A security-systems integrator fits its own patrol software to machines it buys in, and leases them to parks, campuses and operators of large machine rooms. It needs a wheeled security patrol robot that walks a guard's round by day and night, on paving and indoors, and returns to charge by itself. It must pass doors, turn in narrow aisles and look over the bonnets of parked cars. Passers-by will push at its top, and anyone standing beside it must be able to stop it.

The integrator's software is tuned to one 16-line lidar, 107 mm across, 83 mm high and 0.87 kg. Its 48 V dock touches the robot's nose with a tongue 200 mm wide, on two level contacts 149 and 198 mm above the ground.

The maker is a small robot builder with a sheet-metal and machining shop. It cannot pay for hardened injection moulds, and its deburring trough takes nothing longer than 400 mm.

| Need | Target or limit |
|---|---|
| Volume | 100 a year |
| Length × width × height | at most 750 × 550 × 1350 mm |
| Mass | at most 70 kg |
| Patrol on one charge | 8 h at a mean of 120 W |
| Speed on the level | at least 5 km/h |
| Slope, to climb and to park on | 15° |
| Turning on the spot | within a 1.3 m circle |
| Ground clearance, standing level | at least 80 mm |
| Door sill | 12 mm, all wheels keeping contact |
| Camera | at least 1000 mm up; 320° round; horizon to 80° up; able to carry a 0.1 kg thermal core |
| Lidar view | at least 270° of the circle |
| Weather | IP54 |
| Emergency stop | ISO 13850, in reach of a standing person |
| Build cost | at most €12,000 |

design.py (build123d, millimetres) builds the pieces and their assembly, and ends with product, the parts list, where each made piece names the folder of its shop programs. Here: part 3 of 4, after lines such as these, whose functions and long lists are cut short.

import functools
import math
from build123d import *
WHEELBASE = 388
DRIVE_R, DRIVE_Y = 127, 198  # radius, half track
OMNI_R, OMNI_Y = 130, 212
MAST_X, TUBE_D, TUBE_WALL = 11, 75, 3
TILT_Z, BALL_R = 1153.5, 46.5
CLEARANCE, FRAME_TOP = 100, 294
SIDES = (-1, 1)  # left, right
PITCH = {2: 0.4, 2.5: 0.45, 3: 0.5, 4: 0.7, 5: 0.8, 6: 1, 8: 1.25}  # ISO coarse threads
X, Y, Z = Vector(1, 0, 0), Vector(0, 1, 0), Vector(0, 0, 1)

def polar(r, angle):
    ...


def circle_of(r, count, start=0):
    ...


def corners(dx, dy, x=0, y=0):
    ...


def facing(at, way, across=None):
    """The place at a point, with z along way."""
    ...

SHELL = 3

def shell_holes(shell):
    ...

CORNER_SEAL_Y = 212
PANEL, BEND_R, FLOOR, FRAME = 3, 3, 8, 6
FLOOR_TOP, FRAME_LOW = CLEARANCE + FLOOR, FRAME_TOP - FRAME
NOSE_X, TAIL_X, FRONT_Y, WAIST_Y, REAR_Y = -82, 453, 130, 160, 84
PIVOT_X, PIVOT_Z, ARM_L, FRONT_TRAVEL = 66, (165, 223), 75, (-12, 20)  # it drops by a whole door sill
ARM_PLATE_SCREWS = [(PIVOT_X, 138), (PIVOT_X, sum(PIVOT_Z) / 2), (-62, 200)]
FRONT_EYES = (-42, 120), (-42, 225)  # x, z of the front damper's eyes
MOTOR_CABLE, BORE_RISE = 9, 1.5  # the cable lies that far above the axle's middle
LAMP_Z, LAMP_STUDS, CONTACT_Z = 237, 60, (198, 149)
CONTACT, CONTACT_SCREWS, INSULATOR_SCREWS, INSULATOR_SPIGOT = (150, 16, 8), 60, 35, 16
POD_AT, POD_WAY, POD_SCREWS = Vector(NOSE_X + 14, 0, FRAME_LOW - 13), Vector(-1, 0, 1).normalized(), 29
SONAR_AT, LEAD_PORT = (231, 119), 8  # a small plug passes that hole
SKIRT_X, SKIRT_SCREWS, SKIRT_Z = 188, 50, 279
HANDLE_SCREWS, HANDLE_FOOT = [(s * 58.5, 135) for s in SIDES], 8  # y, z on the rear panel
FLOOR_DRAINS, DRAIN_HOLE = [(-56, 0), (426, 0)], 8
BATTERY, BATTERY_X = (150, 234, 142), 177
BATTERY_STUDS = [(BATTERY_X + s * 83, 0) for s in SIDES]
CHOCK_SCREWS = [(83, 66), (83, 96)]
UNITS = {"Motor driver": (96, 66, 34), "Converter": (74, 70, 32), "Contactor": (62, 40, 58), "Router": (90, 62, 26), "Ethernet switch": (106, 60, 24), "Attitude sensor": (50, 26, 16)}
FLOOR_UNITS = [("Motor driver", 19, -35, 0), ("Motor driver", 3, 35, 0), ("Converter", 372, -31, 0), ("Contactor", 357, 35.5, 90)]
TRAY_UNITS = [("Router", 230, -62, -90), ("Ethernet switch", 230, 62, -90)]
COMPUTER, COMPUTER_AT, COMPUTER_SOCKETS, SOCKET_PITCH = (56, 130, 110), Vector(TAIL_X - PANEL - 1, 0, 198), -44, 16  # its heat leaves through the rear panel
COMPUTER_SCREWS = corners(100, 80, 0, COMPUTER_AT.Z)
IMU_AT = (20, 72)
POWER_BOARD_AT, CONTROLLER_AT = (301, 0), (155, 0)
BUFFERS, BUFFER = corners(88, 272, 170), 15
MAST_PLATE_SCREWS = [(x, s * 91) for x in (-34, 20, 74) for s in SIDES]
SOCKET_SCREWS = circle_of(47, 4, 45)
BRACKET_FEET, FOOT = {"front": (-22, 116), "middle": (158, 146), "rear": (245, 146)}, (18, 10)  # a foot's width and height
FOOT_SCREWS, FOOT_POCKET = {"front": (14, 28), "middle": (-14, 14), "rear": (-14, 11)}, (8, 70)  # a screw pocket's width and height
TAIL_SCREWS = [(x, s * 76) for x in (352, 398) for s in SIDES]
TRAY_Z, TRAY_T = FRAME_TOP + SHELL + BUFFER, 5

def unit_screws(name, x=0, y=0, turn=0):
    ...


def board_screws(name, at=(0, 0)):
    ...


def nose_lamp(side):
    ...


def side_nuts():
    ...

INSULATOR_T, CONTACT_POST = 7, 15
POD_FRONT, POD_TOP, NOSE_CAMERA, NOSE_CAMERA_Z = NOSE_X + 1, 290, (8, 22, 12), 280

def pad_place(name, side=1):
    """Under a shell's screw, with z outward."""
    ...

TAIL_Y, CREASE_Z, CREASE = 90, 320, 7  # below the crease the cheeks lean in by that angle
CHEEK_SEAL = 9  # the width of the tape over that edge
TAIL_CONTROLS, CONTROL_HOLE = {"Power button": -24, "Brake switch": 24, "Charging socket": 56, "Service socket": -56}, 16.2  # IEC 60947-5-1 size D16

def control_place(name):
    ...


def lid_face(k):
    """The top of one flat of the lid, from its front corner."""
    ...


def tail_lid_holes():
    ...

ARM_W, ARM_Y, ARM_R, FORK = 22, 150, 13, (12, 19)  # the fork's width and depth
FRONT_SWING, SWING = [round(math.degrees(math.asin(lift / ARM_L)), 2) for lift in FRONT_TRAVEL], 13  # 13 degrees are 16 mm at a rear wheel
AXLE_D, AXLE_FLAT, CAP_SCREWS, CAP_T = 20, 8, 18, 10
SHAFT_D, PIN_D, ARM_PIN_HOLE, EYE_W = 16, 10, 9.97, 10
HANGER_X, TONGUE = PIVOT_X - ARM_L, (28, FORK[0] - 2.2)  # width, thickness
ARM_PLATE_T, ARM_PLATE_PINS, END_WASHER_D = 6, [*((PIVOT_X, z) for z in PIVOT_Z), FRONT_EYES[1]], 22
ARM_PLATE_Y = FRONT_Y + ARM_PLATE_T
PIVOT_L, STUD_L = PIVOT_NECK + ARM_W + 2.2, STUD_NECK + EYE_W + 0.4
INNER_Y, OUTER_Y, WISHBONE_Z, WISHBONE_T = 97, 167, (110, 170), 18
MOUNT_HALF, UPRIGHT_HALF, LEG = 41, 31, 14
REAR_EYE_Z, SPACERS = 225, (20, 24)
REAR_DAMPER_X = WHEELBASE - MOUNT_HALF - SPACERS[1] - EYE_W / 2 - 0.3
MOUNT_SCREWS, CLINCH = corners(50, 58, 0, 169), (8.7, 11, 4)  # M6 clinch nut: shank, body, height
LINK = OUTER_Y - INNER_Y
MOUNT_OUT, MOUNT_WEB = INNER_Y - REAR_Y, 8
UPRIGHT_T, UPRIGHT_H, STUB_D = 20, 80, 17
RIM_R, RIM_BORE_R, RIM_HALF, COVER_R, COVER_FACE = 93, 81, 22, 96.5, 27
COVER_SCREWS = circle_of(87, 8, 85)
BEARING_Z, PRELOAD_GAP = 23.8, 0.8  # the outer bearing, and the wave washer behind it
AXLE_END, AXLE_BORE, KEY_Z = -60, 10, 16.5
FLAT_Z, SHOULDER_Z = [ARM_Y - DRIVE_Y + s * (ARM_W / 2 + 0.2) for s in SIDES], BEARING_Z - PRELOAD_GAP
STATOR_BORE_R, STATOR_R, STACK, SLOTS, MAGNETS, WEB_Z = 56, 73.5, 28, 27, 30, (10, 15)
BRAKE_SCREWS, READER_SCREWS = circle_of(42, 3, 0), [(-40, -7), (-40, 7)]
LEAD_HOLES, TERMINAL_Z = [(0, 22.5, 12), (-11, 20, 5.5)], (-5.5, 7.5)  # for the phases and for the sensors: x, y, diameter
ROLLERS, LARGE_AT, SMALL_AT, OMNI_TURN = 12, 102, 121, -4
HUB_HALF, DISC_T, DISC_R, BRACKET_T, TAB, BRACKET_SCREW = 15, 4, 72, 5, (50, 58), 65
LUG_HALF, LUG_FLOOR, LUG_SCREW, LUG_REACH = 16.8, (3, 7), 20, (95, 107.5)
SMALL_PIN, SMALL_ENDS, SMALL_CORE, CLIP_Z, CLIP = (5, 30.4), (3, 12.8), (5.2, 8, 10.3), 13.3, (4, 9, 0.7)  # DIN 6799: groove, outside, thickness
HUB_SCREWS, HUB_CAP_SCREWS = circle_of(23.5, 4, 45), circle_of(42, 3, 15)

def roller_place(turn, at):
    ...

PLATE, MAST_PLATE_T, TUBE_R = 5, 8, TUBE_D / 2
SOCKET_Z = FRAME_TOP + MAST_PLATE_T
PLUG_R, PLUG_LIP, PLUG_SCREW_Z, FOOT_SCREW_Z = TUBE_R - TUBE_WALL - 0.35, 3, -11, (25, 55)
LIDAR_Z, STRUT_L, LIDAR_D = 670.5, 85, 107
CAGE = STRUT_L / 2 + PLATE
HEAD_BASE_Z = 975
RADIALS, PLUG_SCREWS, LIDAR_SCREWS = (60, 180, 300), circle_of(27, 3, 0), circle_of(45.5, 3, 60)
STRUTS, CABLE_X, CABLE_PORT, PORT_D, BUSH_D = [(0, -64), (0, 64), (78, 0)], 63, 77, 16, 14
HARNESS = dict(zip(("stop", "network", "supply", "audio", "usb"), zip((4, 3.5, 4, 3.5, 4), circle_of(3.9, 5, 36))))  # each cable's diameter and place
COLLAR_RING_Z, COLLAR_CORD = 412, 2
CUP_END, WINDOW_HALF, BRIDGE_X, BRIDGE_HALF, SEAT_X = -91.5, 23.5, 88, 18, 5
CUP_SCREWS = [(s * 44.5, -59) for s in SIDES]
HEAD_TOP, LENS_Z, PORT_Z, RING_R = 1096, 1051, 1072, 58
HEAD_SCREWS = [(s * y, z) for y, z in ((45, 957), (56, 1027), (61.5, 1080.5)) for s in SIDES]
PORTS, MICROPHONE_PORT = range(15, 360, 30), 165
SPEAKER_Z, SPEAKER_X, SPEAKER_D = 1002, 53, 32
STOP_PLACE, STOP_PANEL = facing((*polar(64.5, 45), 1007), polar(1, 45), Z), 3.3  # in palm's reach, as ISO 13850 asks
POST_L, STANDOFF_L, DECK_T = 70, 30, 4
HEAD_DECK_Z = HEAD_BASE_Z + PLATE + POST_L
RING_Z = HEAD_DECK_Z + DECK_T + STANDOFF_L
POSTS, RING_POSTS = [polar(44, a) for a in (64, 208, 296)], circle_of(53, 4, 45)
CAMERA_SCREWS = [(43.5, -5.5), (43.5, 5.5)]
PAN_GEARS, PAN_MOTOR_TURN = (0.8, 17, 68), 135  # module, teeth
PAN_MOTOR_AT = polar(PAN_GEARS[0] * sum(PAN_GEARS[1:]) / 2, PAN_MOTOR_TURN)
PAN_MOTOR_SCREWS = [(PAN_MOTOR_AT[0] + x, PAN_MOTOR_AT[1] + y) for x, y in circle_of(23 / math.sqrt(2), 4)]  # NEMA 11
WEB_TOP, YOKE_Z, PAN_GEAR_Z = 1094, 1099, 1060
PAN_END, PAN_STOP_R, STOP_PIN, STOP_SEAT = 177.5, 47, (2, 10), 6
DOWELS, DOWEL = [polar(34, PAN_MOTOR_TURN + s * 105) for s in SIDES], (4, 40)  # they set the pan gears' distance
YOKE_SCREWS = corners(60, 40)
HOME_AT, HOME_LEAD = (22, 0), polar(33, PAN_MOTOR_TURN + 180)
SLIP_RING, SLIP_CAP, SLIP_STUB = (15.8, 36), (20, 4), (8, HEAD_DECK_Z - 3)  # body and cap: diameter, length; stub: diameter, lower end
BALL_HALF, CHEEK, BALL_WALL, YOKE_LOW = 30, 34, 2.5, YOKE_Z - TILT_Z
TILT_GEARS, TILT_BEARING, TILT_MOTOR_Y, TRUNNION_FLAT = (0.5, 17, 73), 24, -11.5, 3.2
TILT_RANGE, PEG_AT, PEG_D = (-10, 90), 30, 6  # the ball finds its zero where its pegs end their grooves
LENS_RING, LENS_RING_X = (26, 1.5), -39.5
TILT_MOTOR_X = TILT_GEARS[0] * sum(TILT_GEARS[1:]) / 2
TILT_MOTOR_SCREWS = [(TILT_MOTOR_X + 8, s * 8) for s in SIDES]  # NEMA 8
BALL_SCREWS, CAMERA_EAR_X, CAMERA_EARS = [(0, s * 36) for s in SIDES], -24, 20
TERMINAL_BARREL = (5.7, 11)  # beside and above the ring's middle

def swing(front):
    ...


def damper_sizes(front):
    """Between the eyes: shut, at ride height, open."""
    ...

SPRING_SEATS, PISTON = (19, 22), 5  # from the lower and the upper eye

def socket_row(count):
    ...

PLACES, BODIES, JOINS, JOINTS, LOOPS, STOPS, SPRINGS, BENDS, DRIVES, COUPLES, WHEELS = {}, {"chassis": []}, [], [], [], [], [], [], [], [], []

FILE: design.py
class Bench:
    """A sub-assembly with its own frame. put() places a copy and notes the step that brings it."""

    def __init__(self, name, frame=Location(), body="chassis"):
        self.name, self.frame, self.body, self.steps = name, frame, body, []

    def point(self, at):
        return [round(v, 4) for v in (self.frame * Pos(Vector(at))).position]

    def way(self, way):
        return [round(v, 6) for v in ((self.frame * Pos(Vector(way))).position - self.frame.position).normalized()]

    def copy(self, piece, place=Location(), body=None):
        PLACES.setdefault(piece, []).append(self.frame * place)
        BODIES.setdefault(body or self.body, []).append(f"{piece}-{len(PLACES[piece])}")
        return f"{piece}-{len(PLACES[piece])}"

    def step(self, copies, way=None, travel=40, path=None):
        moves = {"path": [[v * Vector(move).length for v in self.way(move)] for move in path]} if path else {"from": self.way(way), "travel": travel} if way is not None else {}
        self.steps.append({"put": copies, **moves})

    def put(self, piece, places=Location(), way=None, travel=40, body=None, path=None, **joins):
        copies = [self.copy(piece, place, body) for place in (places if isinstance(places, list) else [places])]
        self.step(copies, way, travel, path)
        JOINS.extend([copy, other, how] for how, others in joins.items() for other in ([others] if isinstance(others, str) else others) for copy in copies)
        return copies if isinstance(places, list) else copies[0]

    def screws(self, piece, points, way, body=None):
        return self.put(piece, [facing(p, way) for p in points], way, float(piece.rpartition("x")[2]) + 4, body)

    def inside(self, piece, points, way, across=None):
        """Copies that come down through the hatch and are fitted from within the chassis."""
        clear = sum(map(Vector, points), Vector()) / len(points) + way * 22
        rise = Vector(0, 0, 200 - clear.Z)
        return self.put(piece, [facing(p, way, across) for p in points], path=[way * 22, rise + Y * (0.1 - clear.Y), X * (BATTERY_X - clear.X), Z * 160])

    def bearing(self, number, place, way, inner_body, outer_body):
        rings = [self.copy(f"Bearing {number} {which} ring", place, body) for which, body in (("inner", inner_body), ("outer", outer_body))]
        self.step(rings, way)
        return rings

    def fit(self, group, way=None, travel=80, path=None):
        self.steps.append({"group": group.name, "steps": group.steps})
        self.step(["@" + group.name], way, travel, path)

    def joint(self, moves, on, at, axis, kind="hinge", **more):
        JOINTS.append({"name": moves, "type": kind, "on": on, "moves": moves, "at": self.point(at), "axis": self.way(axis), **more})


def at_height(spots, z):
    return [(x, y, z) for x, y in spots]


def pressed(*pairs):
    JOINS.extend([a, b, "press"] for a, b in pairs)


def hand(side):
    return "left" if side < 0 else "right"


FLIP = Rot(180, 0, 0)
SPRUNG = {"range": [-SWING, SWING], "holds_by": "load"}  # the ground moves a wheel against its spring
robot = Bench("robot")


def build_chassis():
    floor = robot.put("Floor")
    sides = []
    for s in SIDES:
        side = Bench(f"{hand(s)} side")
        sides.append(side.put(f"{hand(s).title()} panel", weld=floor))
        side.put("Clinch nut M6", [facing((x, s * ((FRONT_Y if x < BATTERY_X else REAR_Y) - PANEL), z), -Y * s) for x, z in side_nuts()], -Y * s, 10, press=sides[-1])
        robot.fit(side, Y * s)
    back = Bench("back")
    ends = [robot.put("Front panel", way=-X, weld=[floor, *sides]), back.put("Rear panel", weld=[floor, *sides])]
    back.put("Clinch nut M6", [facing((TAIL_X - PANEL, y, z), -X) for y, z in HANDLE_SCREWS], -X, 10, press=ends[1])
    robot.fit(back, X, 40)
    robot.put("Top frame", way=Z, weld=sides + ends)
    robot.put("Drain valve", [Pos(p) for p in at_height(FLOOR_DRAINS, CLEARANCE)], -Z, glue=floor)
    robot.put("Handle", facing((TAIL_X, 0, HANDLE_SCREWS[0][1]), X, Y), X)
    robot.screws("Cap screw M6x16", [(TAIL_X + HANDLE_FOOT, y, z) for y, z in HANDLE_SCREWS], X)
    for s, panel in zip(SIDES, sides):
        out = Y * s
        robot.put("Cable seal", facing((0, s * (FRONT_Y - PANEL), DRIVE_R + BORE_RISE), -out, Z), -out, 10, glue=panel)
        robot.put("Sonar pad", facing((SONAR_AT[0], s * WAIST_Y, SONAR_AT[1]), out, X), out, glue=panel)
        robot.put("Sonar", facing((SONAR_AT[0], s * (WAIST_Y + 4), SONAR_AT[1]), out), out)
        robot.inside("Thin nut M10", [(SONAR_AT[0], s * (WAIST_Y - PANEL), SONAR_AT[1])], -out, X)
        robot.put("Side skirt", Pos(SKIRT_X, 0, 0) * Rot(0, 0, 90 - 90 * s), out)
        robot.inside("Tapping screw 2.9x9.5", [(SKIRT_X + k * SKIRT_SCREWS, s * (WAIST_Y - PANEL), SKIRT_Z) for k in SIDES], -out)
    robot.put("Amber lamp", facing((NOSE_X, 0, LAMP_Z), -X, Y), -X)
    robot.inside("Nut M4", [(NOSE_X + PANEL, s * LAMP_STUDS, LAMP_Z) for s in SIDES], X)
    for z in CONTACT_Z:
        contact = Bench(f"contact at {z}", facing((NOSE_X, 0, z), -X, Y))
        insulator = contact.put("Contact insulator")
        contact.put("Short insert M4", [Pos(s * CONTACT_SCREWS, 0, INSULATOR_T) for s in SIDES], Z, press=insulator)
        contact.put("Insert M3", [Pos(s * INSULATOR_SCREWS, 0, 0) * FLIP for s in SIDES], -Z, press=insulator)
        contact.put("Charging contact", Pos(0, 0, INSULATOR_T), Z)
        contact.screws("Flush screw M4x12", [(s * CONTACT_SCREWS, 0, INSULATOR_T + CONTACT[2]) for s in SIDES], Z)
        for piece, depth in (("Contact post", 0), ("Ring terminal", CONTACT_POST), ("Spring washer M3", CONTACT_POST + 0.8), ("Button screw M3x6", CONTACT_POST + 1.3)):
            contact.put(piece, Pos(0, 0, INSULATOR_T - depth) * FLIP, -Z)  # the terminal is clamped between metal only
        robot.fit(contact, -X)
        robot.inside("Cap screw M3x8", [(NOSE_X + PANEL, s * INSULATOR_SCREWS, z) for s in SIDES], X)
    robot.put("Nose grommet", facing(POD_AT, -POD_WAY), POD_WAY, 10, snap="Front panel-1")
    pod = robot.put("Sensor pod", way=POD_WAY)
    robot.inside("Tapping screw 2.9x9.5", [POD_AT + Y * s * POD_SCREWS - POD_WAY * PANEL for s in SIDES], -POD_WAY)
    robot.put("Nose camera", Pos(POD_FRONT + 0.5, 0, NOSE_CAMERA_Z), -X, glue=pod)


def damper(bench, name, front, low, high, pin, arm, foot, path):
    """A coil-over unit between the chassis and a wheel's linkage; its piston ends the travel both ways."""
    end, (shut, ride, wide), along = "Front" if front else "Rear", damper_sizes(front), (high - low).normalized()
    place, body, plunger = facing(low, along, pin), f"{name} damper", f"{name} damper rod"
    copies = [bench.copy(f"{end} damper body", place, body), bench.copy(f"{end} damper rod", place, plunger), bench.copy(f"{end} damper spring", place * Pos(0, 0, SPRING_SEATS[0]), plunger)]
    copies.append(bench.copy("Bump rubber" if front else "Rear bump rubber", place * Pos(0, 0, SPRING_SEATS[0] + 3), plunger))
    BENDS.append([copies[3], copies[0]])
    bench.step(copies, path=path)
    robot.joint(body, "chassis", high, pin, range=[-20, 20])  # the arm turns it by a few degrees only
    robot.joint(plunger, body, low, along, "slide", range=[round(ride - wide, 3), round(ride - shut, 3)])
    LOOPS.append({"between": [plunger, foot], "at": list(low), "axis": list(pin)})
    SPRINGS.append({"copy": copies[2], "from": [plunger, list(low + along * SPRING_SEATS[0])], "to": [body, list(high - along * SPRING_SEATS[1])]})
    STOPS.extend({"joint": arm, "at": angle, "between": copies[:2]} for angle in swing(front))


def wheel_frame(side):
    return Pos(0, side * DRIVE_Y, DRIVE_R) * Rot(0, 0, 90 + 90 * side) * Rot(90, 0, 0)


def build_drive_wheel(side):
    hanger, wheel = f"{hand(side)} hanger", f"{hand(side)} drive wheel"
    motor, rotor, lid, back = (Bench(f"{hand(side)} {name}", wheel_frame(side), body) for name, body in (("hub motor", hanger), ("rotor", wheel), ("outer cover", wheel), ("inner cover", wheel)))
    axle = motor.put("Motor axle")
    motor.put("Key", Pos(0, 7, KEY_Z), Y)
    motor.put("Lead terminal", way=Y, glue=axle)
    carrier = motor.put("Stator carrier", way=Z, travel=60, press=axle)
    stator = [motor.copy(piece) for piece in ("Stator", "Windings", "Hall board")]
    motor.step(stator, -Z, 90)
    motor.step([motor.copy("Brake body"), motor.copy("Brake disc", body=wheel)], -Z, 80)
    motor.screws("Button screw M4x12", at_height(BRAKE_SCREWS, WEB_Z[1]), Z)
    motor.put("Encoder reader", way=Z)
    motor.screws("Cap screw M3x12", at_height(READER_SCREWS, 22.5), Z)
    motor.put("Wave washer", Pos(0, 0, SHOULDER_Z), Z)  # preloads both bearings; drawn flat
    rim = rotor.put("Rim")
    magnets = rotor.put("Magnet ring", way=Z, glue=rim)
    WHEELS.append([wheel, rotor.put("Tyre", way=Z, travel=60, glue=rim)])
    motor.fit(rotor, Z)
    outer = lid.put("Outer cover")
    small = lid.bearing("6203", Pos(0, 0, BEARING_Z), -Z, hanger, wheel)
    lid.put("Encoder ring", way=-Z, glue=outer)
    inner = back.put("Inner cover")
    large = back.bearing("6004", Pos(0, 0, -25), Z, hanger, wheel)
    back.put("Shaft seal", Pos(0, 0, -34), -Z, press=inner)
    for s, cover in ((1, lid), (-1, back)):
        motor.fit(cover, Z * s)  # on a film of flange sealant, which is not drawn
        motor.screws("Flush screw M4x12", at_height(COVER_SCREWS, s * COVER_FACE), Z * s, wheel)
    JOINS.append([stator[0], carrier, "glue"])  # retaining compound
    pressed((small[1], outer), (large[1], inner))
    robot.joint(wheel, hanger, (0, side * DRIVE_Y, DRIVE_R), Y)
    # 60 kg on 15 degrees ask 10.5 N m of each motor and 9.7 N m of each brake.
    DRIVES.append({"joint": wheel, "by": [stator[0], magnets], "rated": 12, "peak": 30, "speed": 760, "brake": True})
    return motor


def build_front_corner(side):
    out, name, standing = Y * side, hand(side), Rot(90, 0, 0)
    arms, hanger = [f"{name} swing arm", f"{name} upper arm"], f"{name} hanger"
    spot = lambda x, z, y=ARM_Y: Vector(x, side * y, z)
    for arm, z in zip(arms, PIVOT_Z):
        robot.joint(arm, "chassis", spot(PIVOT_X, z), Y, range=FRONT_SWING, holds_by="load")
    robot.joint(hanger, arms[0], spot(HANGER_X, PIVOT_Z[0]), -Y, range=FRONT_SWING, holds_by="load")
    LOOPS.append({"between": [arms[1], hanger], "at": list(spot(HANGER_X, PIVOT_Z[1])), "axis": list(Y)})
    mount, linkage = Bench(f"{name} arm plate"), Bench(f"{name} front linkage", body=hanger)
    plate = mount.put("Arm plate", Pos(0, side * (FRONT_Y + ARM_PLATE_T / 2) + ARM_PLATE_T / 2, 0) * standing)
    for piece, at in zip(("Pivot pin", "Pivot pin", "Damper stud"), ARM_PLATE_PINS):
        mount.put(piece, facing(spot(*at, ARM_PLATE_Y), out), out, press=plate)
    mount.put("End washer", [facing(spot(*at, FRONT_Y), -out) for at in ARM_PLATE_PINS], -out)
    mount.screws("Flush screw M5x12", [spot(*at, FRONT_Y - 5) for at in ARM_PLATE_PINS], -out)
    robot.fit(mount, out)  # on a film of flange sealant, which is not drawn
    robot.screws("Cap screw M6x16", [spot(*at, ARM_PLATE_Y) for at in ARM_PLATE_SCREWS], out)
    carrier = linkage.put("Axle hanger", Pos(spot(0, DRIVE_R)) * standing)
    for arm, z in zip(arms, PIVOT_Z):
        link = Bench(arm, body=arm)
        lever = link.put("Swing arm", Pos(spot(PIVOT_X, z)) * standing)
        for k in SIDES:
            link.put("Arm bush", facing(spot(PIVOT_X, z) + Y * k * ARM_W / 2, Y * k), Y * k, press=lever)
            link.put("Fork bush", facing(spot(HANGER_X, z) + Y * k * FORK[0] / 2, -Y * k), path=[-Y * k * 5.5, -X * 40], press=lever)
        linkage.fit(link, X, 40)
        linkage.put("Pin 10x22", facing(spot(HANGER_X, z, ARM_Y - ARM_W / 2), out), out, press=carrier)
    low, high = (spot(*eye) for eye in FRONT_EYES)
    damper(linkage, f"{name} front", True, low, high, Y, arms[0], hanger, [-X * 40])
    linkage.put("Pin 10x22", facing(low - out * ARM_W / 2, out), out, press=carrier)
    robot.fit(linkage, out)
    for at, length in zip(ARM_PLATE_PINS, (PIVOT_L, PIVOT_L, STUD_L)):
        robot.put("End washer", facing(spot(*at, ARM_PLATE_Y + length), out), out)
        robot.screws("Flush screw M5x12", [spot(*at, ARM_PLATE_Y + length + 5)], out)
    robot.fit(build_drive_wheel(side), path=[-Z * 20, out * 60])
    robot.put("Axle cap", Pos(spot(0, DRIVE_R - AXLE_FLAT - CAP_T)), -Z, body=hanger)
    robot.screws("Cap screw M6x20", [spot(k * CAP_SCREWS, DRIVE_R - AXLE_FLAT - CAP_T) for k in SIDES], -Z, hanger)


def build_omni_wheel(side):
    upright, wheel = f"{hand(side)} upright", f"{hand(side)} omni wheel"
    frame, pitch = Pos(WHEELBASE, side * OMNI_Y, OMNI_R) * Rot(0, 0, 90 + 90 * side) * Rot(90, 0, 0) * Rot(0, 0, OMNI_TURN), 360 / ROLLERS
    omni, tread = Bench(wheel, frame, wheel), []
    hub = omni.put("Omni hub")
    omni.put("Bearing spacer", way=Z, body=upright)
    rings = [omni.bearing("6003", Pos(0, 0, s * (HUB_HALF - 5) - 5), Z * s, upright, wheel) for s in SIDES]

    def disc(s):
        omni.put("Hub disc", Pos(0, 0, s * (HUB_HALF + DISC_T / 2)) * Rot(0, 0, 90 - 90 * s), Z * s)
        omni.screws("Button screw M4x12", at_height(HUB_SCREWS, s * (HUB_HALF + DISC_T)), Z * s)

    def roller(body, place, tyre, core):
        bench = Bench(f"{hand(side)} roller {len(tread) + 1}", place, body)
        tread.append(bench.put(tyre, way=Z, overmould=bench.put(core)))
        return bench

    disc(-1)
    for k in range(ROLLERS):
        unit = Bench(f"{hand(side)} bracket {k + 1}", frame * roller_place(k * pitch, SMALL_AT), wheel)
        axle = unit.put("Small axle", way=Z, press=unit.put("Roller bracket", Pos(-SMALL_AT, 0, 0)))
        pair = f"{hand(side)} small roller {k + 1}"
        unit.joint(pair, wheel, (0, 0, 0), Z)
        for flip, way in ((Location(), Z), (FLIP, -Z)):
            unit.fit(roller(pair, unit.frame * flip * Pos(0, 0, sum(SMALL_ENDS) / 2), "Small roller", "Small core"), way, 20)
            unit.put("Roller clip", flip * Pos(0, 0, CLIP_Z) * Rot(0, 0, 180), X, 15, snap=axle)
        omni.fit(unit, Z)
    disc(1)
    for s in SIDES:
        omni.screws("Button screw M4x10", at_height(circle_of(BRACKET_SCREW, ROLLERS), s * (HUB_HALF + DISC_T)), Z * s)
    for k in range(ROLLERS):
        place = roller_place((k + 0.5) * pitch, LARGE_AT)
        large = roller(f"{hand(side)} large roller {k + 1}", frame * place, "Large roller", "Roller core")
        large.put("Roller pin", way=Z, travel=50, body=wheel)
        large.joint(large.body, wheel, (0, 0, 0), Z)
        omni.fit(large, Z, 60)
        omni.screws("Cap screw M3x10", [(place * Pos(0, LUG_FLOOR[1], s * LUG_SCREW)).position for s in SIDES], -Z)
    WHEELS.append([wheel, *tread])
    stub = omni.put("Stub axle", way=-Z, travel=50, body=upright)
    omni.put("End washer", Pos(0, 0, HUB_HALF), Z, body=upright)
    omni.screws("Flush screw M5x12", [(0, 0, HUB_HALF + 5)], Z, upright)
    cap = Bench(f"{hand(side)} hub cap", frame, wheel)
    cap.put("Insert M3", [facing((x, y, HUB_HALF + DISC_T), -Z) for x, y in HUB_CAP_SCREWS], -Z, press=cap.put("Hub cap"))
    omni.fit(cap, Z)
    omni.put("Cap screw M3x8", [facing((x, y, HUB_HALF), -Z) for x, y in HUB_CAP_SCREWS], -Z, 50)
    pressed(*((pair[1], hub) for pair in rings))
    return omni, stub

def build_rear_corner(side):
    out, name = Y * side, hand(side)
    arms, upright = [f"{name} lower wishbone", f"{name} upper wishbone"], f"{name} upright"
    pivot = lambda y, z, x=WHEELBASE: Vector(x, side * y, z)
    standing = Rot(0, 0, 90 + 90 * side) * Rot(90, 0, 0)
    for arm, z in zip(arms, WISHBONE_Z):
        robot.joint(arm, "chassis", pivot(INNER_Y, z), X, **SPRUNG)
    robot.joint(upright, arms[0], pivot(OUTER_Y, WISHBONE_Z[0]), X, **SPRUNG)
    LOOPS.append({"between": [arms[1], upright], "at": list(pivot(OUTER_Y, WISHBONE_Z[1])), "axis": list(X)})
    robot.joint(f"{name} omni wheel", upright, pivot(OMNI_Y, OMNI_R), Y)
    corner, carrier = Bench(f"{name} rear corner"), Bench(f"{name} wheel carrier", body=upright)
    corner.put("Wishbone mount", Pos(pivot(REAR_Y, 0)) * standing)
    for arm, z in zip(arms, WISHBONE_Z):
        link = Bench(arm, Pos(pivot(INNER_Y, z)) * Rot(0, 0, 90 - 90 * side), arm)
        wishbone = link.put("Wishbone")
        for k in SIDES:
            link.put("Wishbone bush", [facing((k * (half + 1.1), y, 0), -X * k) for y, half in ((0, MOUNT_HALF), (LINK, UPRIGHT_HALF))], -X * k, 15, press=wishbone)
        corner.fit(link, out, 40)
        corner.put("Inner pin", facing(pivot(INNER_Y, z, WHEELBASE - MOUNT_HALF - LEG), X), X, 120)
        corner.screws("Set screw M4x6", [pivot(INNER_Y - PIN_D / 2 - 6, z)], -out)
    eyes = pivot(OUTER_Y, WISHBONE_Z[0], REAR_DAMPER_X), pivot(INNER_Y, REAR_EYE_Z, REAR_DAMPER_X)
    robot.fit(corner, out)
    robot.screws("Cap screw M6x16", [pivot(REAR_Y + MOUNT_WEB, z, WHEELBASE + x) for x, z in MOUNT_SCREWS], out)
    knuckle = carrier.put("Upright", Pos(pivot(OUTER_Y, 0)) * standing)
    omni, stub = build_omni_wheel(side)
    carrier.fit(omni, out)
    pressed((stub, knuckle))
    carrier.put("End washer", facing(pivot(OUTER_Y - UPRIGHT_T / 2, OMNI_R), -out), -out)
    carrier.screws("Flush screw M5x12", [pivot(OUTER_Y - UPRIGHT_T / 2 - 5, OMNI_R)], -out)
    robot.fit(carrier, out)
    seat = X * (EYE_W / 2 + 0.1)
    robot.put("Long spacer", facing(eyes[1] + seat, X), Z)
    robot.put("Short spacer", facing(eyes[0] + seat, X), -Z, body=upright)
    damper(robot, f"{name} rear", False, *eyes, X, arms[0], upright, [-X * 9, -Z * 150])
    for s, eye, body in zip(SIDES, eyes, (upright, "chassis")):
        pin = robot.put("Damper pin", facing(eye - X * 13.5, X), X, 140, body)
        robot.put("Clamp collar", facing(eye - seat, -X), body=body, path=[-X * 8.6, Z * s * 90], clamp=pin)
    robot.put("Pin 10x90", facing(pivot(OUTER_Y, WISHBONE_Z[1], WHEELBASE - 45), X), X, 100, upright)
    robot.screws("Set screw M4x4", [pivot(INNER_Y + 9, REAR_EYE_Z)], out)
    for s, z in zip(SIDES, WISHBONE_Z):
        robot.screws("Set screw M4x4", [pivot(OUTER_Y, z + 9 * s)], Z * s, upright)


def put_board(bench, name, at, z):
    bench.put("Board standoff", [Pos(p) for p in at_height(board_screws(name, at), z)], Z, 10)
    bench.put(name, Pos(*at, z + 10), Z)
    bench.screws("Button screw M3x6", at_height(board_screws(name, at), z + 11.6), Z)


def put_units(bench, units, z, screw):
    for name, x, y, turn in units:
        bench.put(name, Pos(x, y, z) * Rot(0, 0, turn), Z, 200)
        bench.screws(screw, at_height(unit_screws(name, x, y, turn), z + 3), Z)


def build_power():
    put_units(robot, FLOOR_UNITS[:3], FLOOR_TOP, "Cap screw M4x10")
    computer = Bench("computer", Pos(COMPUTER_AT))
    computer.put("Thermal pad", way=X, glue=computer.put("Computer"))
    robot.fit(computer, path=[-X * 42, Z * 200])
    robot.screws("Button screw M4x10", [(TAIL_X, y, z) for y, z in COMPUTER_SCREWS], X)
    put_units(robot, FLOOR_UNITS[3:], FLOOR_TOP, "Cap screw M4x10")
    for i in SIDES:
        for j in SIDES:
            robot.put("Battery chock", Pos(BATTERY_X, 0, FLOOR_TOP + 2.5) * Rot(90 - 90 * j, 90 - 90 * i, 0), path=[Z * 40, (-20 * i, -20 * j, 0), Z * 160])
            robot.screws("Button screw M4x12", [(BATTERY_X + i * x, j * y, FLOOR_TOP + 5) for x, y in CHOCK_SCREWS], Z)
    put_board(robot, "Power board", POWER_BOARD_AT, FLOOR_TOP)
    robot.put("Battery stud", [Pos(p) for p in at_height(BATTERY_STUDS, CLEARANCE + 170)], Z, 200)
    top = FLOOR_TOP + BATTERY[2]
    robot.put("Battery", Pos(BATTERY_X, 0, FLOOR_TOP), Z, 200)
    clamp = Bench("battery clamp", Pos(BATTERY_X, 0, top))
    clamp.put("Battery pad", way=-Z, glue=clamp.put("Battery bar", Pos(0, 0, 2)))
    robot.fit(clamp, Z, 60)
    robot.put("Lock nut M6", [Pos(p) for p in at_height(BATTERY_STUDS, top + 7)], Z, 20)


def radial_screws(z):
    for a in RADIALS:
        robot.screws("Button screw M5x12", [Vector(MAST_X, 0, z) + Vector(polar(TUBE_R, a))], Vector(polar(1, a)))


def build_body():
    axis = Pos(MAST_X, 0, 0)
    robot.put("Mast plate", Pos(0, 0, FRAME_TOP), Z)
    robot.screws("Cap screw M5x16", at_height(MAST_PLATE_SCREWS, SOCKET_Z), Z)
    put_units(robot, [("Attitude sensor", *IMU_AT, 0)], SOCKET_Z, "Cap screw M4x10")
    robot.put("Mast socket", axis * Pos(0, 0, SOCKET_Z), Z)
    robot.screws("Cap screw M8x20", [(MAST_X + x, y, SOCKET_Z + 10) for x, y in SOCKET_SCREWS], Z)
    tube = robot.put("Lower tube", axis, Z, 80)
    for z in FOOT_SCREW_Z:
        radial_screws(SOCKET_Z + z)
    tail = Bench("tail")
    back = tail.put("Tail back")
    cheeks = [tail.put(f"{hand(s).title()} tail cheek", way=Y * s, weld=back) for s in SIDES]
    tail.put("Lid seal", path=[-Z * 4, X * 160], glue=tail.put("Tail lid", way=Z, weld=[back, *cheeks]))
    for s in SIDES:
        bracket = tail.put(f"{hand(s).title()} tail bracket", way=Z)
        tail.put("Insert M4", pad_place("tail", s), pad_place("tail", s).z_axis.direction, press=bracket)
    tail.screws("Cap screw M3x8", [h["at"] - h["way"] * 5 for h in tail_lid_holes()], lid_face(1).z_dir)
    for name in TAIL_CONTROLS:
        place = control_place(name)
        tail.put(name, place, place.z_axis.direction, 50)
        tail.put("Panel nut M16", place * Pos(0, 0, -SHELL) * FLIP, -place.z_axis.direction, 42)
    robot.fit(tail, Z)
    robot.screws("Cap screw M4x10", at_height(TAIL_SCREWS, FRAME_TOP + PANEL), Z)
    under = Bench("under shell")
    under.put("Cheek seal", [Pos(0, s * (TAIL_Y - CHEEK_SEAL / 2), 0) for s in SIDES], -Z, glue=under.put("Under shell"))
    for s in SIDES:
        under.put("White lamp", nose_lamp(s), nose_lamp(s).z_axis.direction)
        for piece, depth in (("Washer M10", SHELL), ("Thin nut M10", SHELL + 2)):
            under.put(piece, nose_lamp(s) * Pos(0, 0, -depth) * FLIP, -nose_lamp(s).z_axis.direction, 20)
    robot.fit(under, Z, 340)
    robot.put("Corner seal", [Pos(0, s * CORNER_SEAL_Y, 0) for s in SIDES], Z, glue="Under shell-1")
    robot.put("Tail seal", way=Z, glue="Under shell-1")
    for name, (x, y) in BRACKET_FEET.items():
        for s in SIDES:
            bracket = robot.put(f"{hand(s).title()} {name} bracket", way=Z)
            robot.put("Insert M4", pad_place(name, s), pad_place(name, s).z_axis.direction, 10, press=bracket)
            robot.screws("Cap screw M4x20", [(x + dx, s * y, FRAME_TOP + SHELL + FOOT[1]) for dx in FOOT_SCREWS[name]], Z)
    robot.put("Rubber buffer", [Pos(p) for p in at_height(BUFFERS, FRAME_TOP + SHELL)], Z)
    robot.put("Electronics tray", Pos(0, 0, TRAY_Z), Z, 120)
    robot.put("Washer M4", [Pos(p) for p in at_height(BUFFERS, TRAY_Z + TRAY_T)], Z)
    robot.screws("Cap screw M4x10", at_height(BUFFERS, TRAY_Z + TRAY_T + 0.8), Z)
    put_units(robot, TRAY_UNITS, TRAY_Z + TRAY_T, "Cap screw M4x8")
    put_board(robot, "Controller board", CONTROLLER_AT, TRAY_Z + TRAY_T)
    for piece, shell, travel in (("Deck", "deck", 330), ("Rear cover", "cover", 150)):
        lid = Bench(shell)
        panel = lid.put(piece)
        lid.put(f"{shell.title()} seal", way=-Z, glue=panel)
        if shell == "deck":
            bar = lid.put("Seam bar", way=X, travel=20, glue=panel)
            for s in SIDES:
                lid.put("Insert M4", pad_place("seam", s), pad_place("seam", s).z_axis.direction, 10, press=bar)
            lid.put("Seam seal", way=Z, glue=bar)
        robot.fit(lid, Z, travel)
        for h in shell_holes(shell):
            robot.screws("Button screw M4x10", [h["at"]], -h["way"])
    # For service only the rear cover comes off: tray and battery lift out through the deck's window.
    collar = Bench("collar")
    collar.put("Collar seal", way=-Z, glue=collar.put("Mast collar", axis))
    collar.put("Collar O-ring", axis * Pos(0, 0, COLLAR_RING_Z), Z, press=[tube, "Mast collar-1"])  # squeezed, it slides by hand
    robot.fit(collar, Z, 250)


def build_turret():
    frame = Pos(MAST_X, 0, TILT_Z)
    turret, ball, front, motor = (Bench(name, frame, body) for name, body in (("turret", "pan"), ("ball", "tilt"), ("ball front", "tilt"), ("tilt motor", "tilt")))
    face = front.put("Ball front")
    front.put("Lens O-ring", facing((LENS_RING_X, 0, 0), X), X, press=[face, "Zoom camera-1"])
    front.put("Zoom camera", way=X, travel=50)
    front.screws("Tapping screw 2.9x9.5", [(CAMERA_EAR_X + 2, 0, s * CAMERA_EARS) for s in SIDES], X)
    seat = facing((TILT_MOTOR_X, TILT_MOTOR_Y, 0), -Y, X)
    drive = [motor.copy("Tilt motor", seat), motor.copy("Tilt motor shaft", seat, "tilt rotor")]
    motor.step(drive)
    pinion = motor.put("Tilt pinion", seat * Pos(0, 0, 4) * Rot(0, 0, 180 / TILT_GEARS[1]), -Y, body="tilt rotor", glue=drive[1])
    rear = ball.put("Ball rear")
    ball.fit(motor, -X, 50)
    ball.screws("Cap screw M2x5", [(x, TILT_MOTOR_Y - 3, z) for x, z in TILT_MOTOR_SCREWS], -Y)
    turns = {s: Rot(0, 0, 90 - 90 * s) for s in SIDES}
    for s, piece in zip(SIDES, ("Tilt gear", "Trunnion")):
        pivot = Bench(piece.lower(), frame * turns[s] * Rot(-90, 0, 0), "pan")
        pin = pivot.put(piece)
        inner, outer = pivot.bearing("688", Pos(0, 0, TILT_BEARING), Z, "pan", "tilt")
        JOINS.extend([[inner, pin, "press"], [outer, rear, "glue"]])  # retaining compound
        if piece == "Trunnion":
            pivot.put("Cable bush", way=Z, press=pin)
        ball.fit(pivot, -X, 50)
    ball.put("Vent plug", [facing((x, -BALL_HALF, z), Y) for x, z in TILT_MOTOR_SCREWS], -Y, 10, glue=rear)
    ball.put("Ball seal", [Location(), FLIP], -X, 50, glue=rear)
    ball.fit(front, -X, 50)
    ball.put("Tapping screw 2.9x13", [facing((SEAT_X, y, z), X) for y, z in BALL_SCREWS], X)
    turret.fit(ball)
    for s in SIDES:
        yoke = turret.put("Yoke half", turns[s], Y * s, 50)
        turret.put("Insert M3", [facing((x, y, YOKE_LOW), -Z) for x, y in YOKE_SCREWS if y * s > 0], -Z, press=yoke)
    JOINS.append(["Tilt gear-1", "Yoke half-1", "glue"])  # takes the play out of its flat
    JOINS.append(["Yoke half-1", "Yoke half-2", "glue"])  # silicone in the seam under the gutter
    hub = Bench("spindle", Pos(MAST_X, 0, 0), "pan")
    spindle = hub.put("Pan spindle")
    hub.step([hub.copy("Slip ring"), hub.copy("Slip ring core", body="chassis")], Z, 60)
    JOINS.append(["Slip ring-1", spindle, "glue"])  # closes the bore against water
    turret.fit(hub, -Z, 40)
    turret.put("Stop pin", facing((STOP_SEAT - 44, 0, YOKE_LOW - 2), -X), -X, glue=spindle)
    turret.screws("Flush screw M3x10", at_height(YOKE_SCREWS, WEB_TOP + 1 - TILT_Z), -Z)
    turret.joint("pan", "chassis", (0, 0, WEB_TOP - 7 - TILT_Z), Z, range=[-PAN_END, PAN_END])
    turret.joint("tilt", "pan", (0, 0, 0), Y, range=list(TILT_RANGE))
    STOPS.extend({"joint": "pan", "at": s * PAN_END, "between": ["Stop pin-2", "Stop pin-1"]} for s in SIDES)
    STOPS.extend({"joint": "tilt", "at": end, "between": [rear, yoke]} for end in TILT_RANGE)
    turret.joint("tilt rotor", "tilt", seat.position, Y)
    COUPLES.append({"follows": "tilt rotor", "drive": "tilt", "ratio": TILT_GEARS[2] / TILT_GEARS[1], "between": [pinion, "Tilt gear-1"]})
    DRIVES.append({"joint": "tilt", "by": drive, "rated": 0.07, "peak": 0.1, "speed": 40})  # a running stepper gives 70% of its holding torque
    return turret


def build_head():
    head, top, deck, motor = (Bench(name, Pos(MAST_X, 0, 0)) for name in ("head", "pan unit", "head deck", "pan motor"))
    trim = top.put("Trim ring")
    top.put("Stop pin", Pos(PAN_STOP_R, 0, WEB_TOP - STOP_SEAT), Z, glue=trim)
    top.put("Pin 4x40", [Pos(p) for p in at_height(DOWELS, HEAD_DECK_Z)], -Z, press=trim)
    rings = [top.bearing("6805", Pos(0, 0, WEB_TOP - low), Z, "pan", "chassis") for low in (14, 7)]
    top.fit(build_turret(), Z)
    pressed(*((pair[1], trim) for pair in rings))
    gear_place = Pos(0, 0, PAN_GEAR_Z) * Rot(0, 0, PAN_MOTOR_TURN + 180)
    gear = top.put("Pan gear", gear_place, -Z, body="pan")
    top.screws("Set screw M4x6", [(gear_place * Pos(18.5, 0, 11)).position], gear_place.x_axis.direction, "pan")
    top.put("Home magnet", gear_place * Pos(*HOME_AT), -Z, body="pan", glue=gear)
    top.put("Ring standoff", [Pos(x, y, RING_Z) * FLIP for x, y in RING_POSTS], -Z)
    seat, face = Pos(*PAN_MOTOR_AT, HEAD_DECK_Z) * Rot(0, 0, PAN_MOTOR_TURN), HEAD_DECK_Z + DECK_T
    drive = [motor.copy("Pan motor", seat), motor.copy("Pan motor shaft", seat, "pan rotor")]
    motor.step(drive)
    pinion = motor.put("Pan pinion", seat * Pos(0, 0, PAN_GEAR_Z - 1.5 - HEAD_DECK_Z), Z, body="pan rotor", glue=drive[1])
    plate = deck.put("Head deck", Pos(0, 0, HEAD_DECK_Z))
    deck.put("Deck grommet", Pos(0, 0, HEAD_DECK_Z), -Z, 10, snap=plate, press="Slip ring core-1")  # keeps the core from turning
    deck.put("Lead grommet", Pos(*HOME_LEAD, HEAD_DECK_Z), -Z, 10, snap=plate)
    deck.fit(motor, -Z)
    deck.put("Motor washer", [Pos(p) for p in at_height(PAN_MOTOR_SCREWS, face)], Z)
    deck.screws("Cap screw M2.5x8", at_height(PAN_MOTOR_SCREWS, face + 1.5), Z)
    deck.put("Home switch", gear_place * Pos(*HOME_AT, face - PAN_GEAR_Z), Z, glue=plate)
    for a in range(0, 360, 90):
        deck.put("Surround camera", Pos(0, 0, HEAD_DECK_Z) * Rot(0, 0, a), -Z)
        deck.screws("Cap screw M3x10", [Vector(p).rotate(Axis.Z, a) for p in at_height(CAMERA_SCREWS, face)], Z)
    deck.put("Head post", [Pos(x, y, HEAD_DECK_Z - POST_L) for x, y in POSTS], -Z)
    deck.screws("Button screw M5x12", at_height(POSTS, face), Z)
    top.fit(deck, -Z)
    top.screws("Cap screw M4x10", at_height(RING_POSTS, HEAD_DECK_Z), -Z)
    head.put("Tube plug", Pos(0, 0, HEAD_BASE_Z))
    head.put("Head base", Pos(0, 0, HEAD_BASE_Z), Z)
    head.screws("Flush screw M5x16", at_height(PLUG_SCREWS, HEAD_BASE_Z + PLATE), Z)
    put_board(head, "Head board", (0, 0), HEAD_BASE_Z + PLATE)
    head.fit(top, Z)
    head.screws("Button screw M5x12", at_height(POSTS, HEAD_BASE_Z), -Z)
    head.joint("pan rotor", "chassis", seat.position, Z)
    COUPLES.append({"follows": "pan rotor", "drive": "pan", "ratio": -PAN_GEARS[2] / PAN_GEARS[1], "between": [pinion, gear]})
    DRIVES.append({"joint": "pan", "by": drive, "rated": 0.14, "peak": 0.2, "speed": 60})
    return head


def build_mast():
    centre = Pos(MAST_X, 0, LIDAR_Z)
    cage, lid = Bench("lidar cage", centre), Bench("cage lid", centre * FLIP)
    for end in (cage, lid):
        end.put("Tube plug", Pos(0, 0, -CAGE))
        plate = end.put("Lidar plate", Pos(0, 0, -CAGE), Z)
        end.put("Harness bush", Pos(CABLE_X, 0, -CAGE), -Z, 10, press=plate)
        end.screws("Flush screw M5x16", at_height(PLUG_SCREWS, PLATE - CAGE), Z)
    cage.put("Lidar", Pos(0, 0, PLATE - CAGE), Z)
    cage.screws("Cap screw M4x10", at_height(LIDAR_SCREWS, -CAGE), -Z)
    cage.put("Lidar strut", [Pos(p) for p in at_height(STRUTS, PLATE - CAGE)], Z)
    cage.screws("Button screw M5x12", at_height(STRUTS, -CAGE), -Z)
    cage.fit(lid, Z)
    cage.screws("Button screw M5x12", at_height(STRUTS, CAGE), Z)
    robot.fit(cage, Z)
    JOINS.extend([f"Tube plug-{k}", f"{tube} tube-1", "glue"] for k, tube in enumerate(("Lower", "Upper", "Upper"), 1))  # epoxy fills the play
    radial_screws(LIDAR_Z - CAGE + PLUG_SCREW_Z)
    robot.put("Upper tube", Pos(MAST_X, 0, 0), Z)
    radial_screws(LIDAR_Z + CAGE - PLUG_SCREW_Z)
    robot.fit(build_head(), Z)
    radial_screws(HEAD_BASE_Z + PLUG_SCREW_Z)
    for place, tube, rear in ((centre, "Lower tube-1", "Lidar drain cover"), (centre * FLIP, "Upper tube-1", "Lidar rear cover")):
        robot.put("Mast grommet", place * Pos(0, 0, -CABLE_PORT), X, 15, snap=tube)
        robot.put("Lidar front cover", place, -X, 70, clamp=tube)
        robot.put(rear, place, X, 100, clamp=tube)
        robot.put("Tapping screw 2.9x13", [place * facing((SEAT_X, y, z), X) for y, z in CUP_SCREWS], X, 50)
    face, back = Bench("head front", Pos(MAST_X, 0, 0)), Bench("head rear", Pos(MAST_X, 0, 0))
    halves = face.put("Head front"), back.put("Head rear")
    face.put("Microphone", facing((*polar(62, MICROPHONE_PORT), PORT_Z), polar(1, MICROPHONE_PORT)), polar(-1, MICROPHONE_PORT), 10, glue=halves[0])
    for a in PORTS:
        if a != MICROPHONE_PORT:
            bench, half = (face, halves[0]) if 90 < a < 270 else (back, halves[1])
            bench.put("Vent plug", facing((*polar(65.8, a), PORT_Z), polar(1, a)), polar(1, a), 10, glue=half)
    back.put("Speaker", facing((SPEAKER_X, 0, SPEAKER_Z), -X), -X, 60, glue=halves[1])
    way = STOP_PLACE.z_axis.direction
    button = back.put("Stop button", STOP_PLACE, way)
    back.put("Stop button nut", STOP_PLACE * Pos(0, 0, -STOP_PANEL) * FLIP, -way, 20)
    back.put("Stop contacts", STOP_PLACE, -way, 20, snap=button)
    robot.fit(face, -X)
    robot.fit(back, X)  # a bead of silicone closes the seam and the lens holes; it is not drawn
    JOINS.extend([half, "Upper tube-1", "clamp"] for half in halves)
    robot.put("Tapping screw 2.9x13", [facing((MAST_X + SEAT_X, y, z), X) for y, z in HEAD_SCREWS], X, 60)


def build_robot():
    build_chassis()
    for side in SIDES:
        build_front_corner(side)
        build_rear_corner(side)
    build_power()
    build_body()
    build_mast()


# ---------------------------------------------------------------- cables
# Rails
#   BAT     48 V (55 V full), 30 A: battery with its protection board -> power board, 30 A fuse.
#   DRIVE   48 V, 27 A peak: BAT -> contactor -> both motor drivers, 2.5 mm2 each, with a 58 V suppressor. A solid-state relay first charges it through 50 ohms.
#   SYSTEM  48 V, 5 A: BAT -> 5 A fuse -> power button -> converter. The button's level ring lies between SYSTEM and a third core to ground.
#   BRAKE   48 V, 0.5 A: SYSTEM -> solid-state relay -> both brake coils. The brake switch, turned by the operator's key, feeds it ahead of the power button, so that the robot can be pushed.
#   CHARGE  55 V, 5 A: tail socket, or nose contacts through an ideal diode that leaves them dead -> 7.5 A fuse -> BAT.
#   12 V    10 A: converter -> controller board, with a fuse each for computer, router, switch with lidar, head board, lamps, sonars and stop loop.
#   ARMED   12 V: stop loop fuse -> stop button -> brake switch -> contactor coil, both relays, and the drivers' safe-torque-off inputs.
#   5 V     1 A on the controller board (CAN, attitude sensor) and 2 A on the head board (cameras behind fuses, amplifier); 3.3 V for each board's logic.
# Loads
#   Hub motors (12 A, 30 A peak), Hall sensors, encoders and brakes: one hybrid cable each, with 2.5 mm2 phases, potted in the hollow axle.
#   The drivers take their orders over CAN from the controller board; the brake cores only pass through their terminals.
#   Stop button: one contact breaks ARMED, which cuts torque, DRIVE and BRAKE without software; the controller reads the other.
#   Pan and tilt steppers (0.6 A, half of it at rest): drivers on the head board. Tilt motor and zoom camera (fused) are fed through the slip ring.
#   Home switch, microphone, speaker, surround cameras: head board, and from there by the USB and audio cables to the computer.
#   Zoom camera and lidar: switch. Sonars, attitude sensor, lamps, battery data: controller board. Nose camera, service socket: computer.
#   There is no fan: drivers and converter are screwed to the aluminium floor, the computer to the rear panel.
CABLES = []
FRONT_PLUGS = ("left sonar", "left driver", "amber lamp", "white lamps", "head", "battery data", "right driver", "right sonar", "attitude sensor")
REAR_PLUGS = ("router", "converter", "computer power", "contactor coil", "computer link", "power board", "switch")
COMPUTER_PLUGS = ("nose camera", "audio", "usb", "service", "computer power", "computer link", "switch")
SWITCH_PLUGS, DRIVER_PLUGS = ("power", "router", "network", "lidar", "computer"), ("motor", "stop", "power", "can")
PLUGS = {"Power board": {"battery": (-21, -8), "contactor": (21, -22), "left driver": (-14, -44), "right driver": (8, -44), "power button": (23, 14), "converter": (23, 28), "brake switch": (23, 42),
                         "charging socket": (-23, 14), "dock": (-23, 44), "left stop": (-8, 46), "right stop": (6, 46), "stop button": (-12, 54), "control": (11, 54)},
         "Controller board": {**{name: (-32, 10 * k - 40) for k, name in enumerate(FRONT_PLUGS)}, **{name: (31, 13 * k - 39) for k, name in enumerate(REAR_PLUGS)}},
         "Head board": {**{f"camera {k + 1}": at for k, at in enumerate(((28, 0), (0, 28), (-28, 0), (0, -28)))}, "speaker": (28, 12), "microphone": (-28, 14),
                        "home switch": (28, -14), "pan motor": (-14, 28), "turret": (14, 28), "supply": (-28, -15), "usb": (14, -28), "audio": (-14, -28)}}
WELL_X, LANE_Z, LOFT_Z = 95, 276, 362  # up past the tray's front edge; under the top frame; over the tray
MOTOR_BEND, MOTOR_ARCH, MOTOR_FALL = 5, 220, 55  # a motor cable's bends in diameters, the height of its arch, and the angle at which it falls
CHANNEL = [(280, 86), (252, 142), (116, 142), (78, 104)]  # round the battery, so that it lifts out


def lead(d, *way, finish="black rubber", frame=Location(), body="chassis", bend=3.3):
    """A cable along straight runs, bent to so many diameters at each corner. A body's name in the way hands the cable on to that body."""
    stations = []
    for item in way:
        if isinstance(item, str):
            body = item
        else:
            stations.append((body, (frame * Pos(Vector(item))).position))
    runs = [(b - a).normalized() for (_, a), (_, b) in zip(stations, stations[1:])]
    through = []
    for (on, point), before, after in zip(stations, runs[:1] + runs, runs + runs[-1:]):
        leg = bend * d * math.tan(math.radians(before.get_angle(after)) / 2)
        ends = [(point - before * leg, before), (point + after * leg, after)] if leg > 0.5 else [(point, after)]
        through += [[on, [round(v, 2) for v in at], [round(v, 4) for v in heading]] for at, heading in ends]
    CABLES.append({"d": d, "finish": finish, "through": through})


def plug(board, name, z):
    """From a board's socket straight up to that height."""
    (x, y), top = {"Power board": (POWER_BOARD_AT, FLOOR_TOP), "Controller board": (CONTROLLER_AT, TRAY_Z + TRAY_T), "Head board": ((0, 0), HEAD_BASE_Z + PLATE)}[board]
    return [Vector(PLUGS[board][name]) + Vector(x, y, height) for height in (top + 11.6, z)]


def rising(way, z):
    return [*way, Vector(way[-1].X, way[-1].Y, z)]


def socket(unit, offset, reach, z):
    """From a socket in the side of a unit on the tray straight out, and on to that height."""
    name, x, y, turn = unit
    place = Pos(x, y, TRAY_Z + TRAY_T + 12) * Rot(0, 0, turn)
    return rising([(place * Pos(offset, UNITS[name][1] / 2 + out)).position for out in (-2, reach)], z)


def in_row(names, name):
    return socket_row(len(names))[names.index(name)]


def switch_socket(name, reach, z):
    return socket(TRAY_UNITS[1], in_row(SWITCH_PLUGS, name), reach, z)


def driver_socket(side, name, z):
    unit, x, y, _ = FLOOR_UNITS[side > 0]
    return rising([Vector(x + in_row(DRIVER_PLUGS, name), y, FLOOR_TOP + UNITS[unit][2] - 2)], z)


def computer_socket(name, z):
    return rising([COMPUTER_AT + Vector(COMPUTER_SOCKETS, in_row(COMPUTER_PLUGS, name), COMPUTER[2] / 2 - 2)], z)


def behind(name, length, reach=85):
    return [(control_place(name) * Pos(0, 0, -k)).position for k in (reach, length)]


def channel(side, z):
    return [(x, side * y, z) for x, y in CHANNEL]


def down_the_well(name, z=LANE_Z):
    way = plug("Controller board", name, 350)
    return rising([*way, Vector(WELL_X, way[0].Y, 350)], z)


def lay_power_cables():
    board, orange = functools.partial(plug, "Power board"), "orange rubber"
    lead(8, *board("battery", 180), (280, -45, 260), (238, -45, 260), finish=orange)
    lead(8, *board("contactor", 196), (367, 46, 196), (367, 46, 166), finish=orange)
    lead(4, *board("converter", 160), (350, -24, 160), (350, -24, 140), finish=orange)
    for s, turn in zip(SIDES, ([], [(299, 66)])):
        lead(6, *board(f"{hand(s)} driver", 170), *at_height(turn, 170), *channel(s, 170), *driver_socket(s, "power", 170)[::-1], finish=orange)
        lead(3.5, *board(f"{hand(s)} stop", 182), (297, s * 68, 182), *channel(s, 182), *driver_socket(s, "stop", 182)[::-1], finish="yellow rubber")
    for name, length in (("Power button", 28), ("Brake switch", 28), ("Charging socket", 16)):
        lead(4, *board(name.lower(), 215), *behind(name, length), finish=orange)
    barrel, end = TERMINAL_BARREL[0], NOSE_X - INSULATOR_T + CONTACT_POST + TERMINAL_BARREL[1]
    for s, z, colour in zip(SIDES, CONTACT_Z, ("red", "black")):
        lane = 194 - 3 * s
        lead(3, *[p + X * 2.5 * s for p in board("dock", lane)], *channel(1, lane), (70, barrel, lane), (-30, barrel, z), (end, barrel, z), finish=f"{colour} rubber")


def lay_motor_cables(side):
    """Each motor is fed by the driver on the far side, so that its cable flexes in a wide arch; the drivers are staggered, and the arches pass each other."""
    hanger, z, rise = f"{hand(side)} hanger", DRIVE_R + BORE_RISE, driver_socket(-side, "motor", MOTOR_ARCH)
    foot = FRONT_Y - PANEL - MOTOR_BEND * MOTOR_CABLE * math.tan(math.radians(MOTOR_FALL / 2))
    crest = foot - (MOTOR_ARCH - z) / math.tan(math.radians(MOTOR_FALL))
    lead(MOTOR_CABLE, *rise, (rise[0].X, side * crest, MOTOR_ARCH), hanger, (0, side * foot, z), (0, side * (DRIVE_Y + TERMINAL_Z[0]), z), bend=MOTOR_BEND)
    inner, face, over = functools.partial(lead, frame=wheel_frame(side), body=hanger), TERMINAL_Z[1], WEB_Z[1] + 1.6
    for k, colour in enumerate(("yellow", "green", "blue"), -1):
        inner(2.7, (2.9 * k, 20, face), (2.9 * k, 20, over), (*polar(58.5, 86 - 5 * k), over), finish=f"{colour} rubber")
    inner(1.5, (-10, 20, face), (-10, 20, over), (-5, 45, over), (-5, 52, 21), (-5, 59, 21))  # Hall sensors
    inner(1.5, (-11.2, 19, face), (-11.2, 19, over), (-38, 24, over), (-38, 11, over))  # encoder
    inner(1.5, (12, 20, 3), (20.3, 20, 3), finish="red rubber")  # brake


def lay_signal_cables():
    board, router = functools.partial(plug, "Controller board"), TRAY_UNITS[0]
    for s in SIDES:
        lead(3.5, *down_the_well(f"{hand(s)} driver"), (62, s * 35, 246), *driver_socket(s, "can", 246)[::-1])
        lead(3, *down_the_well(f"{hand(s)} sonar"), *channel(s, LANE_Z)[:1:-1], *[(SONAR_AT[0], s * y, z) for y, z in ((133, LANE_Z), (133, SONAR_AT[1]), (146, SONAR_AT[1]))])
    lead(3, *down_the_well("amber lamp", 280), (0, -20, 278), (-45, 0, LAMP_Z), (NOSE_X + 8, 0, LAMP_Z))
    backs = [[(nose_lamp(s) * Pos(dx, 0, -k)).position for k in (34, 16)] for s, dx in ((-1, 2), (-1, -2), (1, 0))]
    lead(3, *board("white lamps", 356), (0, -60, 356), *backs[0])
    lead(3, *backs[1][::-1], *backs[2])
    lead(3.5, *down_the_well("battery data"), (170, 45, LANE_Z), (195, 45, 262), (216, 45, 262))
    lead(3, *board("attitude sensor", 356), (65, 40, 350), (65, IMU_AT[1], 313), (IMU_AT[0] + 15, IMU_AT[1], 313))
    lead(5, *board("converter", LOFT_Z), (364, -60, LOFT_Z), (364, -60, 140), finish="red rubber")
    for name in ("computer power", "computer link"):
        lead(4, *board(name, LOFT_Z), *computer_socket(name, LOFT_Z)[::-1])
    lead(3.5, *board("power board", LOFT_Z), *plug("Power board", "control", LOFT_Z)[::-1])
    lead(3, *board("contactor coil", LOFT_Z - 6), (344, 30, LOFT_Z - 6), (344, 30, 166))
    lead(3, *board("router", LOFT_Z), *socket(router, 0, 12, LOFT_Z)[::-1])
    lead(3, *board("switch", LOFT_Z), *switch_socket("power", 12, LOFT_Z)[::-1])
    lead(3.5, *switch_socket("router", 13, LOFT_Z + 16), *socket(router, SOCKET_PITCH, 20, LOFT_Z + 16)[::-1], finish="blue rubber")
    lead(3.5, *switch_socket("computer", 30, 300), *computer_socket("switch", 300)[::-1], finish="blue rubber")
    lead(4, *computer_socket("service", 285), *behind("Service socket", 16, 50), finish="blue rubber")
    lead(3, *computer_socket("nose camera", 270), (305, -64, 254), *channel(-1, 254), (-20, -60, 254), POD_AT - POD_WAY * 25, POD_AT + POD_WAY * 6.4)


def lay_mast_cables():
    head, board = functools.partial(lead, frame=Pos(MAST_X, 0, 0)), functools.partial(plug, "Head board")

    def mast(name, start, top, end, colour):
        """Up the lower tube, through the bridge behind the lidar, and up to the head."""
        (d, (a, b)), low, high = HARNESS[name], LIDAR_Z - CABLE_PORT, LIDAR_Z + CABLE_PORT
        way = [(x + a, b, z) for x, z in ((8, Vector(start[-1]).Z), (8, low - a), (CABLE_X, low - a), (CABLE_X, high + a), (0, high + a), (0, top))]
        lead(d, *start, *(Vector(p) + X * MAST_X for p in way + end), finish=f"{colour} rubber")

    button, turn = (STOP_PLACE * Pos(0, 0, -28)).position, 1010
    mast("supply", [*down_the_well("head", 282), (MAST_X + 2, 40, 282)], turn, board("supply", turn)[::-1], "red")
    mast("stop", [*plug("Power board", "stop button", 206), *channel(1, 206)], button.Z, [button], "yellow")
    mast("network", [*switch_socket("network", 14, 218), *channel(1, 218)], SLIP_STUB[1], [], "blue")
    for name, z in (("audio", 260), ("usb", 266)):
        mast(name, [*computer_socket(name, z + 10), (305, -60, z), *channel(-1, z)], turn, board(name, turn)[::-1], "black")
    lead(5, *switch_socket("lidar", 18, 232), *channel(1, 232), (MAST_X - 6, 30, 232), (MAST_X - 6, 0, 232), (MAST_X - 6, 0, LIDAR_Z + PLATE - CAGE - 10), finish="blue rubber")
    for k in range(4):
        head(2.5, *board(f"camera {k + 1}", HEAD_DECK_Z - 3.5), (*polar(39.5, 90 * k), HEAD_DECK_Z - 3.5))
    for s, colour in zip(SIDES, ("red", "black")):
        twin = functools.partial(lead, 1, finish=f"{colour} rubber", frame=Pos(MAST_X, 0.7 * s, 0))
        twin(*board("speaker", SPEAKER_Z), (SPEAKER_X - 9, 4, SPEAKER_Z))
        twin(*board("microphone", 1008), *[(*polar(r, MICROPHONE_PORT), z) for r, z in ((54, 1020), (54, PORT_Z), (62, PORT_Z))])
    head(1.2, *board("home switch", 1010), *at_height([HOME_LEAD], 1030), *at_height([HOME_LEAD, polar(26, PAN_MOTOR_TURN + 180)], HEAD_DECK_Z + 6.5))
    head(2, *board("pan motor", 1000), (-20, 25, 1010), (-20, 25, HEAD_DECK_Z - 32))
    head(2.8, *board("turret", 1014), (1.5, 0, 1032), (1.5, 0, SLIP_STUB[1]))
    # Ten loose high-flex cores, laid free of twist with the ball in the middle of its range.
    head(2.8, (0, SLIP_CAP[0] / 2, YOKE_Z + 2), (0, 42.3, YOKE_Z + 2), (0, 42.3, TILT_Z), "tilt", (0, 14, TILT_Z), body="pan")
    for (y, z), colour in zip(corners(1.4, 1.4, 8, TILT_Z), ("red", "blue", "green", "black")):
        head(1, (6, y, z), (TILT_MOTOR_X - 10, y, z), finish=f"{colour} rubber", body="tilt")


def lay_cables():
    lay_power_cables()
    for side in SIDES:
        lay_motor_cables(side)
    lay_signal_cables()
    lay_mast_cables()


# ---------------------------------------------------------------- list of pieces
WHITE, GREY, CHARCOAL, BLACK, SILVER, ANODISED = "#eeeeec paint", "#55564f paint", "#26272a paint", "#151517 paint", "#b4b4b2 paint", "black anodised aluminium"
HUB_MOTOR = "frameless outer-rotor torque motor 162 x 28, 48 V 250 W, 12 N m at 12 A, 27 slots, 30 poles, Hall sensors"
BRAKE = "spring-applied ring brake 16 N m, 48 V 12 W, 102 x 28"
FRONT_DAMPER = "coil-over damper 105 mm, stroke 32, with bump rubber, spring 8 N/mm, free length 77.5"  # 108 N at ride height
REAR_DAMPER = "coil-over damper 135 mm, stroke 27, with bump rubber of 70 Shore A, spring 5 N/mm, free length 109"  # 77 N at ride height
PAN_MOTOR, TILT_MOTOR = "hybrid stepper motor, frame 28, 32 long, 0.67 A, 0.06 N m", "hybrid stepper motor, frame 20, 33 long, 0.6 A, 0.025 N m"
STOP_BUTTON = "emergency stop button 16 mm, 30 mm head, clip-on contacts, 2 NC, 60 V 3 A, IP65"
CAPSULE = "sealed capsule slip ring, 12 ways of 2 A, for 100 Mbit Ethernet"
COMPUTER_THREADS = [{"male": False, "d": 4, "pitch": PITCH[4], "from": [0, y, z - COMPUTER_AT.Z], "to": [-8, y, z - COMPUTER_AT.Z]} for y, z in COMPUTER_SCREWS]


def female(d, spots, z0, z1, pitch=None):
    return [{"male": False, "d": d, "pitch": pitch or PITCH[d], "from": [x, y, z0], "to": [x, y, z1]} for x, y in spots]


def male(*sizes):
    return [{**thread, "male": True} for thread in female(*sizes)]


def placed(name, piece):
    return [place * piece for place in PLACES[name]]


PIECES = {
    "Floor": {"folder": "floor", "material": "aluminium 5052-H32", "finish": CHARCOAL, "threads": female(6, BATTERY_STUDS, FLOOR_TOP, CLEARANCE)},
    "Left panel": {"folder": "left_panel", "material": "aluminium 5052-H32", "finish": CHARCOAL},
    "Right panel": {"folder": "right_panel", "material": "aluminium 5052-H32", "finish": CHARCOAL},
    "Front panel": {"folder": "front_panel", "material": "aluminium 5052-H32", "finish": CHARCOAL},
    "Rear panel": {"folder": "rear_panel", "material": "aluminium 5052-H32", "finish": CHARCOAL},
    "Top frame": {"folder": "top_frame", "material": "aluminium 5052-H32", "finish": CHARCOAL},
    "Cable seal": {"folder": "cable_seal", "material": "rubber EPDM", "finish": "black rubber"},
    "Sonar pad": {"folder": "sonar_pad", "material": "ABS", "finish": "black plastic"},
    "Side skirt": {"folder": "side_skirt", "material": "PA12", "finish": GREY},
    "Contact insulator": {"folder": "contact_insulator", "material": "PA12", "finish": "#e6d6b8 plastic"},
    "Charging contact": {"folder": "charging_contact", "material": "brass C360", "finish": "brass"},
    "Sensor pod": {"folder": "sensor_pod", "material": "PA12", "finish": GREY},
    "Arm plate": {"folder": "arm_plate", "material": "structural steel S355", "finish": CHARCOAL},
    "Pivot pin": {"folder": "pivot_pin", "material": "stainless steel 304", "finish": "stainless steel"},
    "Damper stud": {"folder": "damper_stud", "material": "stainless steel 304", "finish": "stainless steel"},
    "Swing arm": {"folder": "swing_arm", "material": "aluminium 6061-T6", "finish": ANODISED},
    "Axle hanger": {"folder": "axle_hanger", "material": "aluminium 6061-T6", "finish": ANODISED},
    "End washer": {"folder": "end_washer", "material": "stainless steel 304", "finish": "stainless steel"},
    "Axle cap": {"folder": "axle_cap", "material": "structural steel S355", "finish": "zinc steel"},
    "Motor axle": {"folder": "motor_axle", "material": "steel C45", "finish": "zinc steel"},
    "Stator carrier": {"folder": "stator_carrier", "material": "aluminium 6061-T6", "finish": "aluminium"},
    "Rim": {"folder": "rim", "material": "aluminium 6061-T6", "finish": "aluminium"},
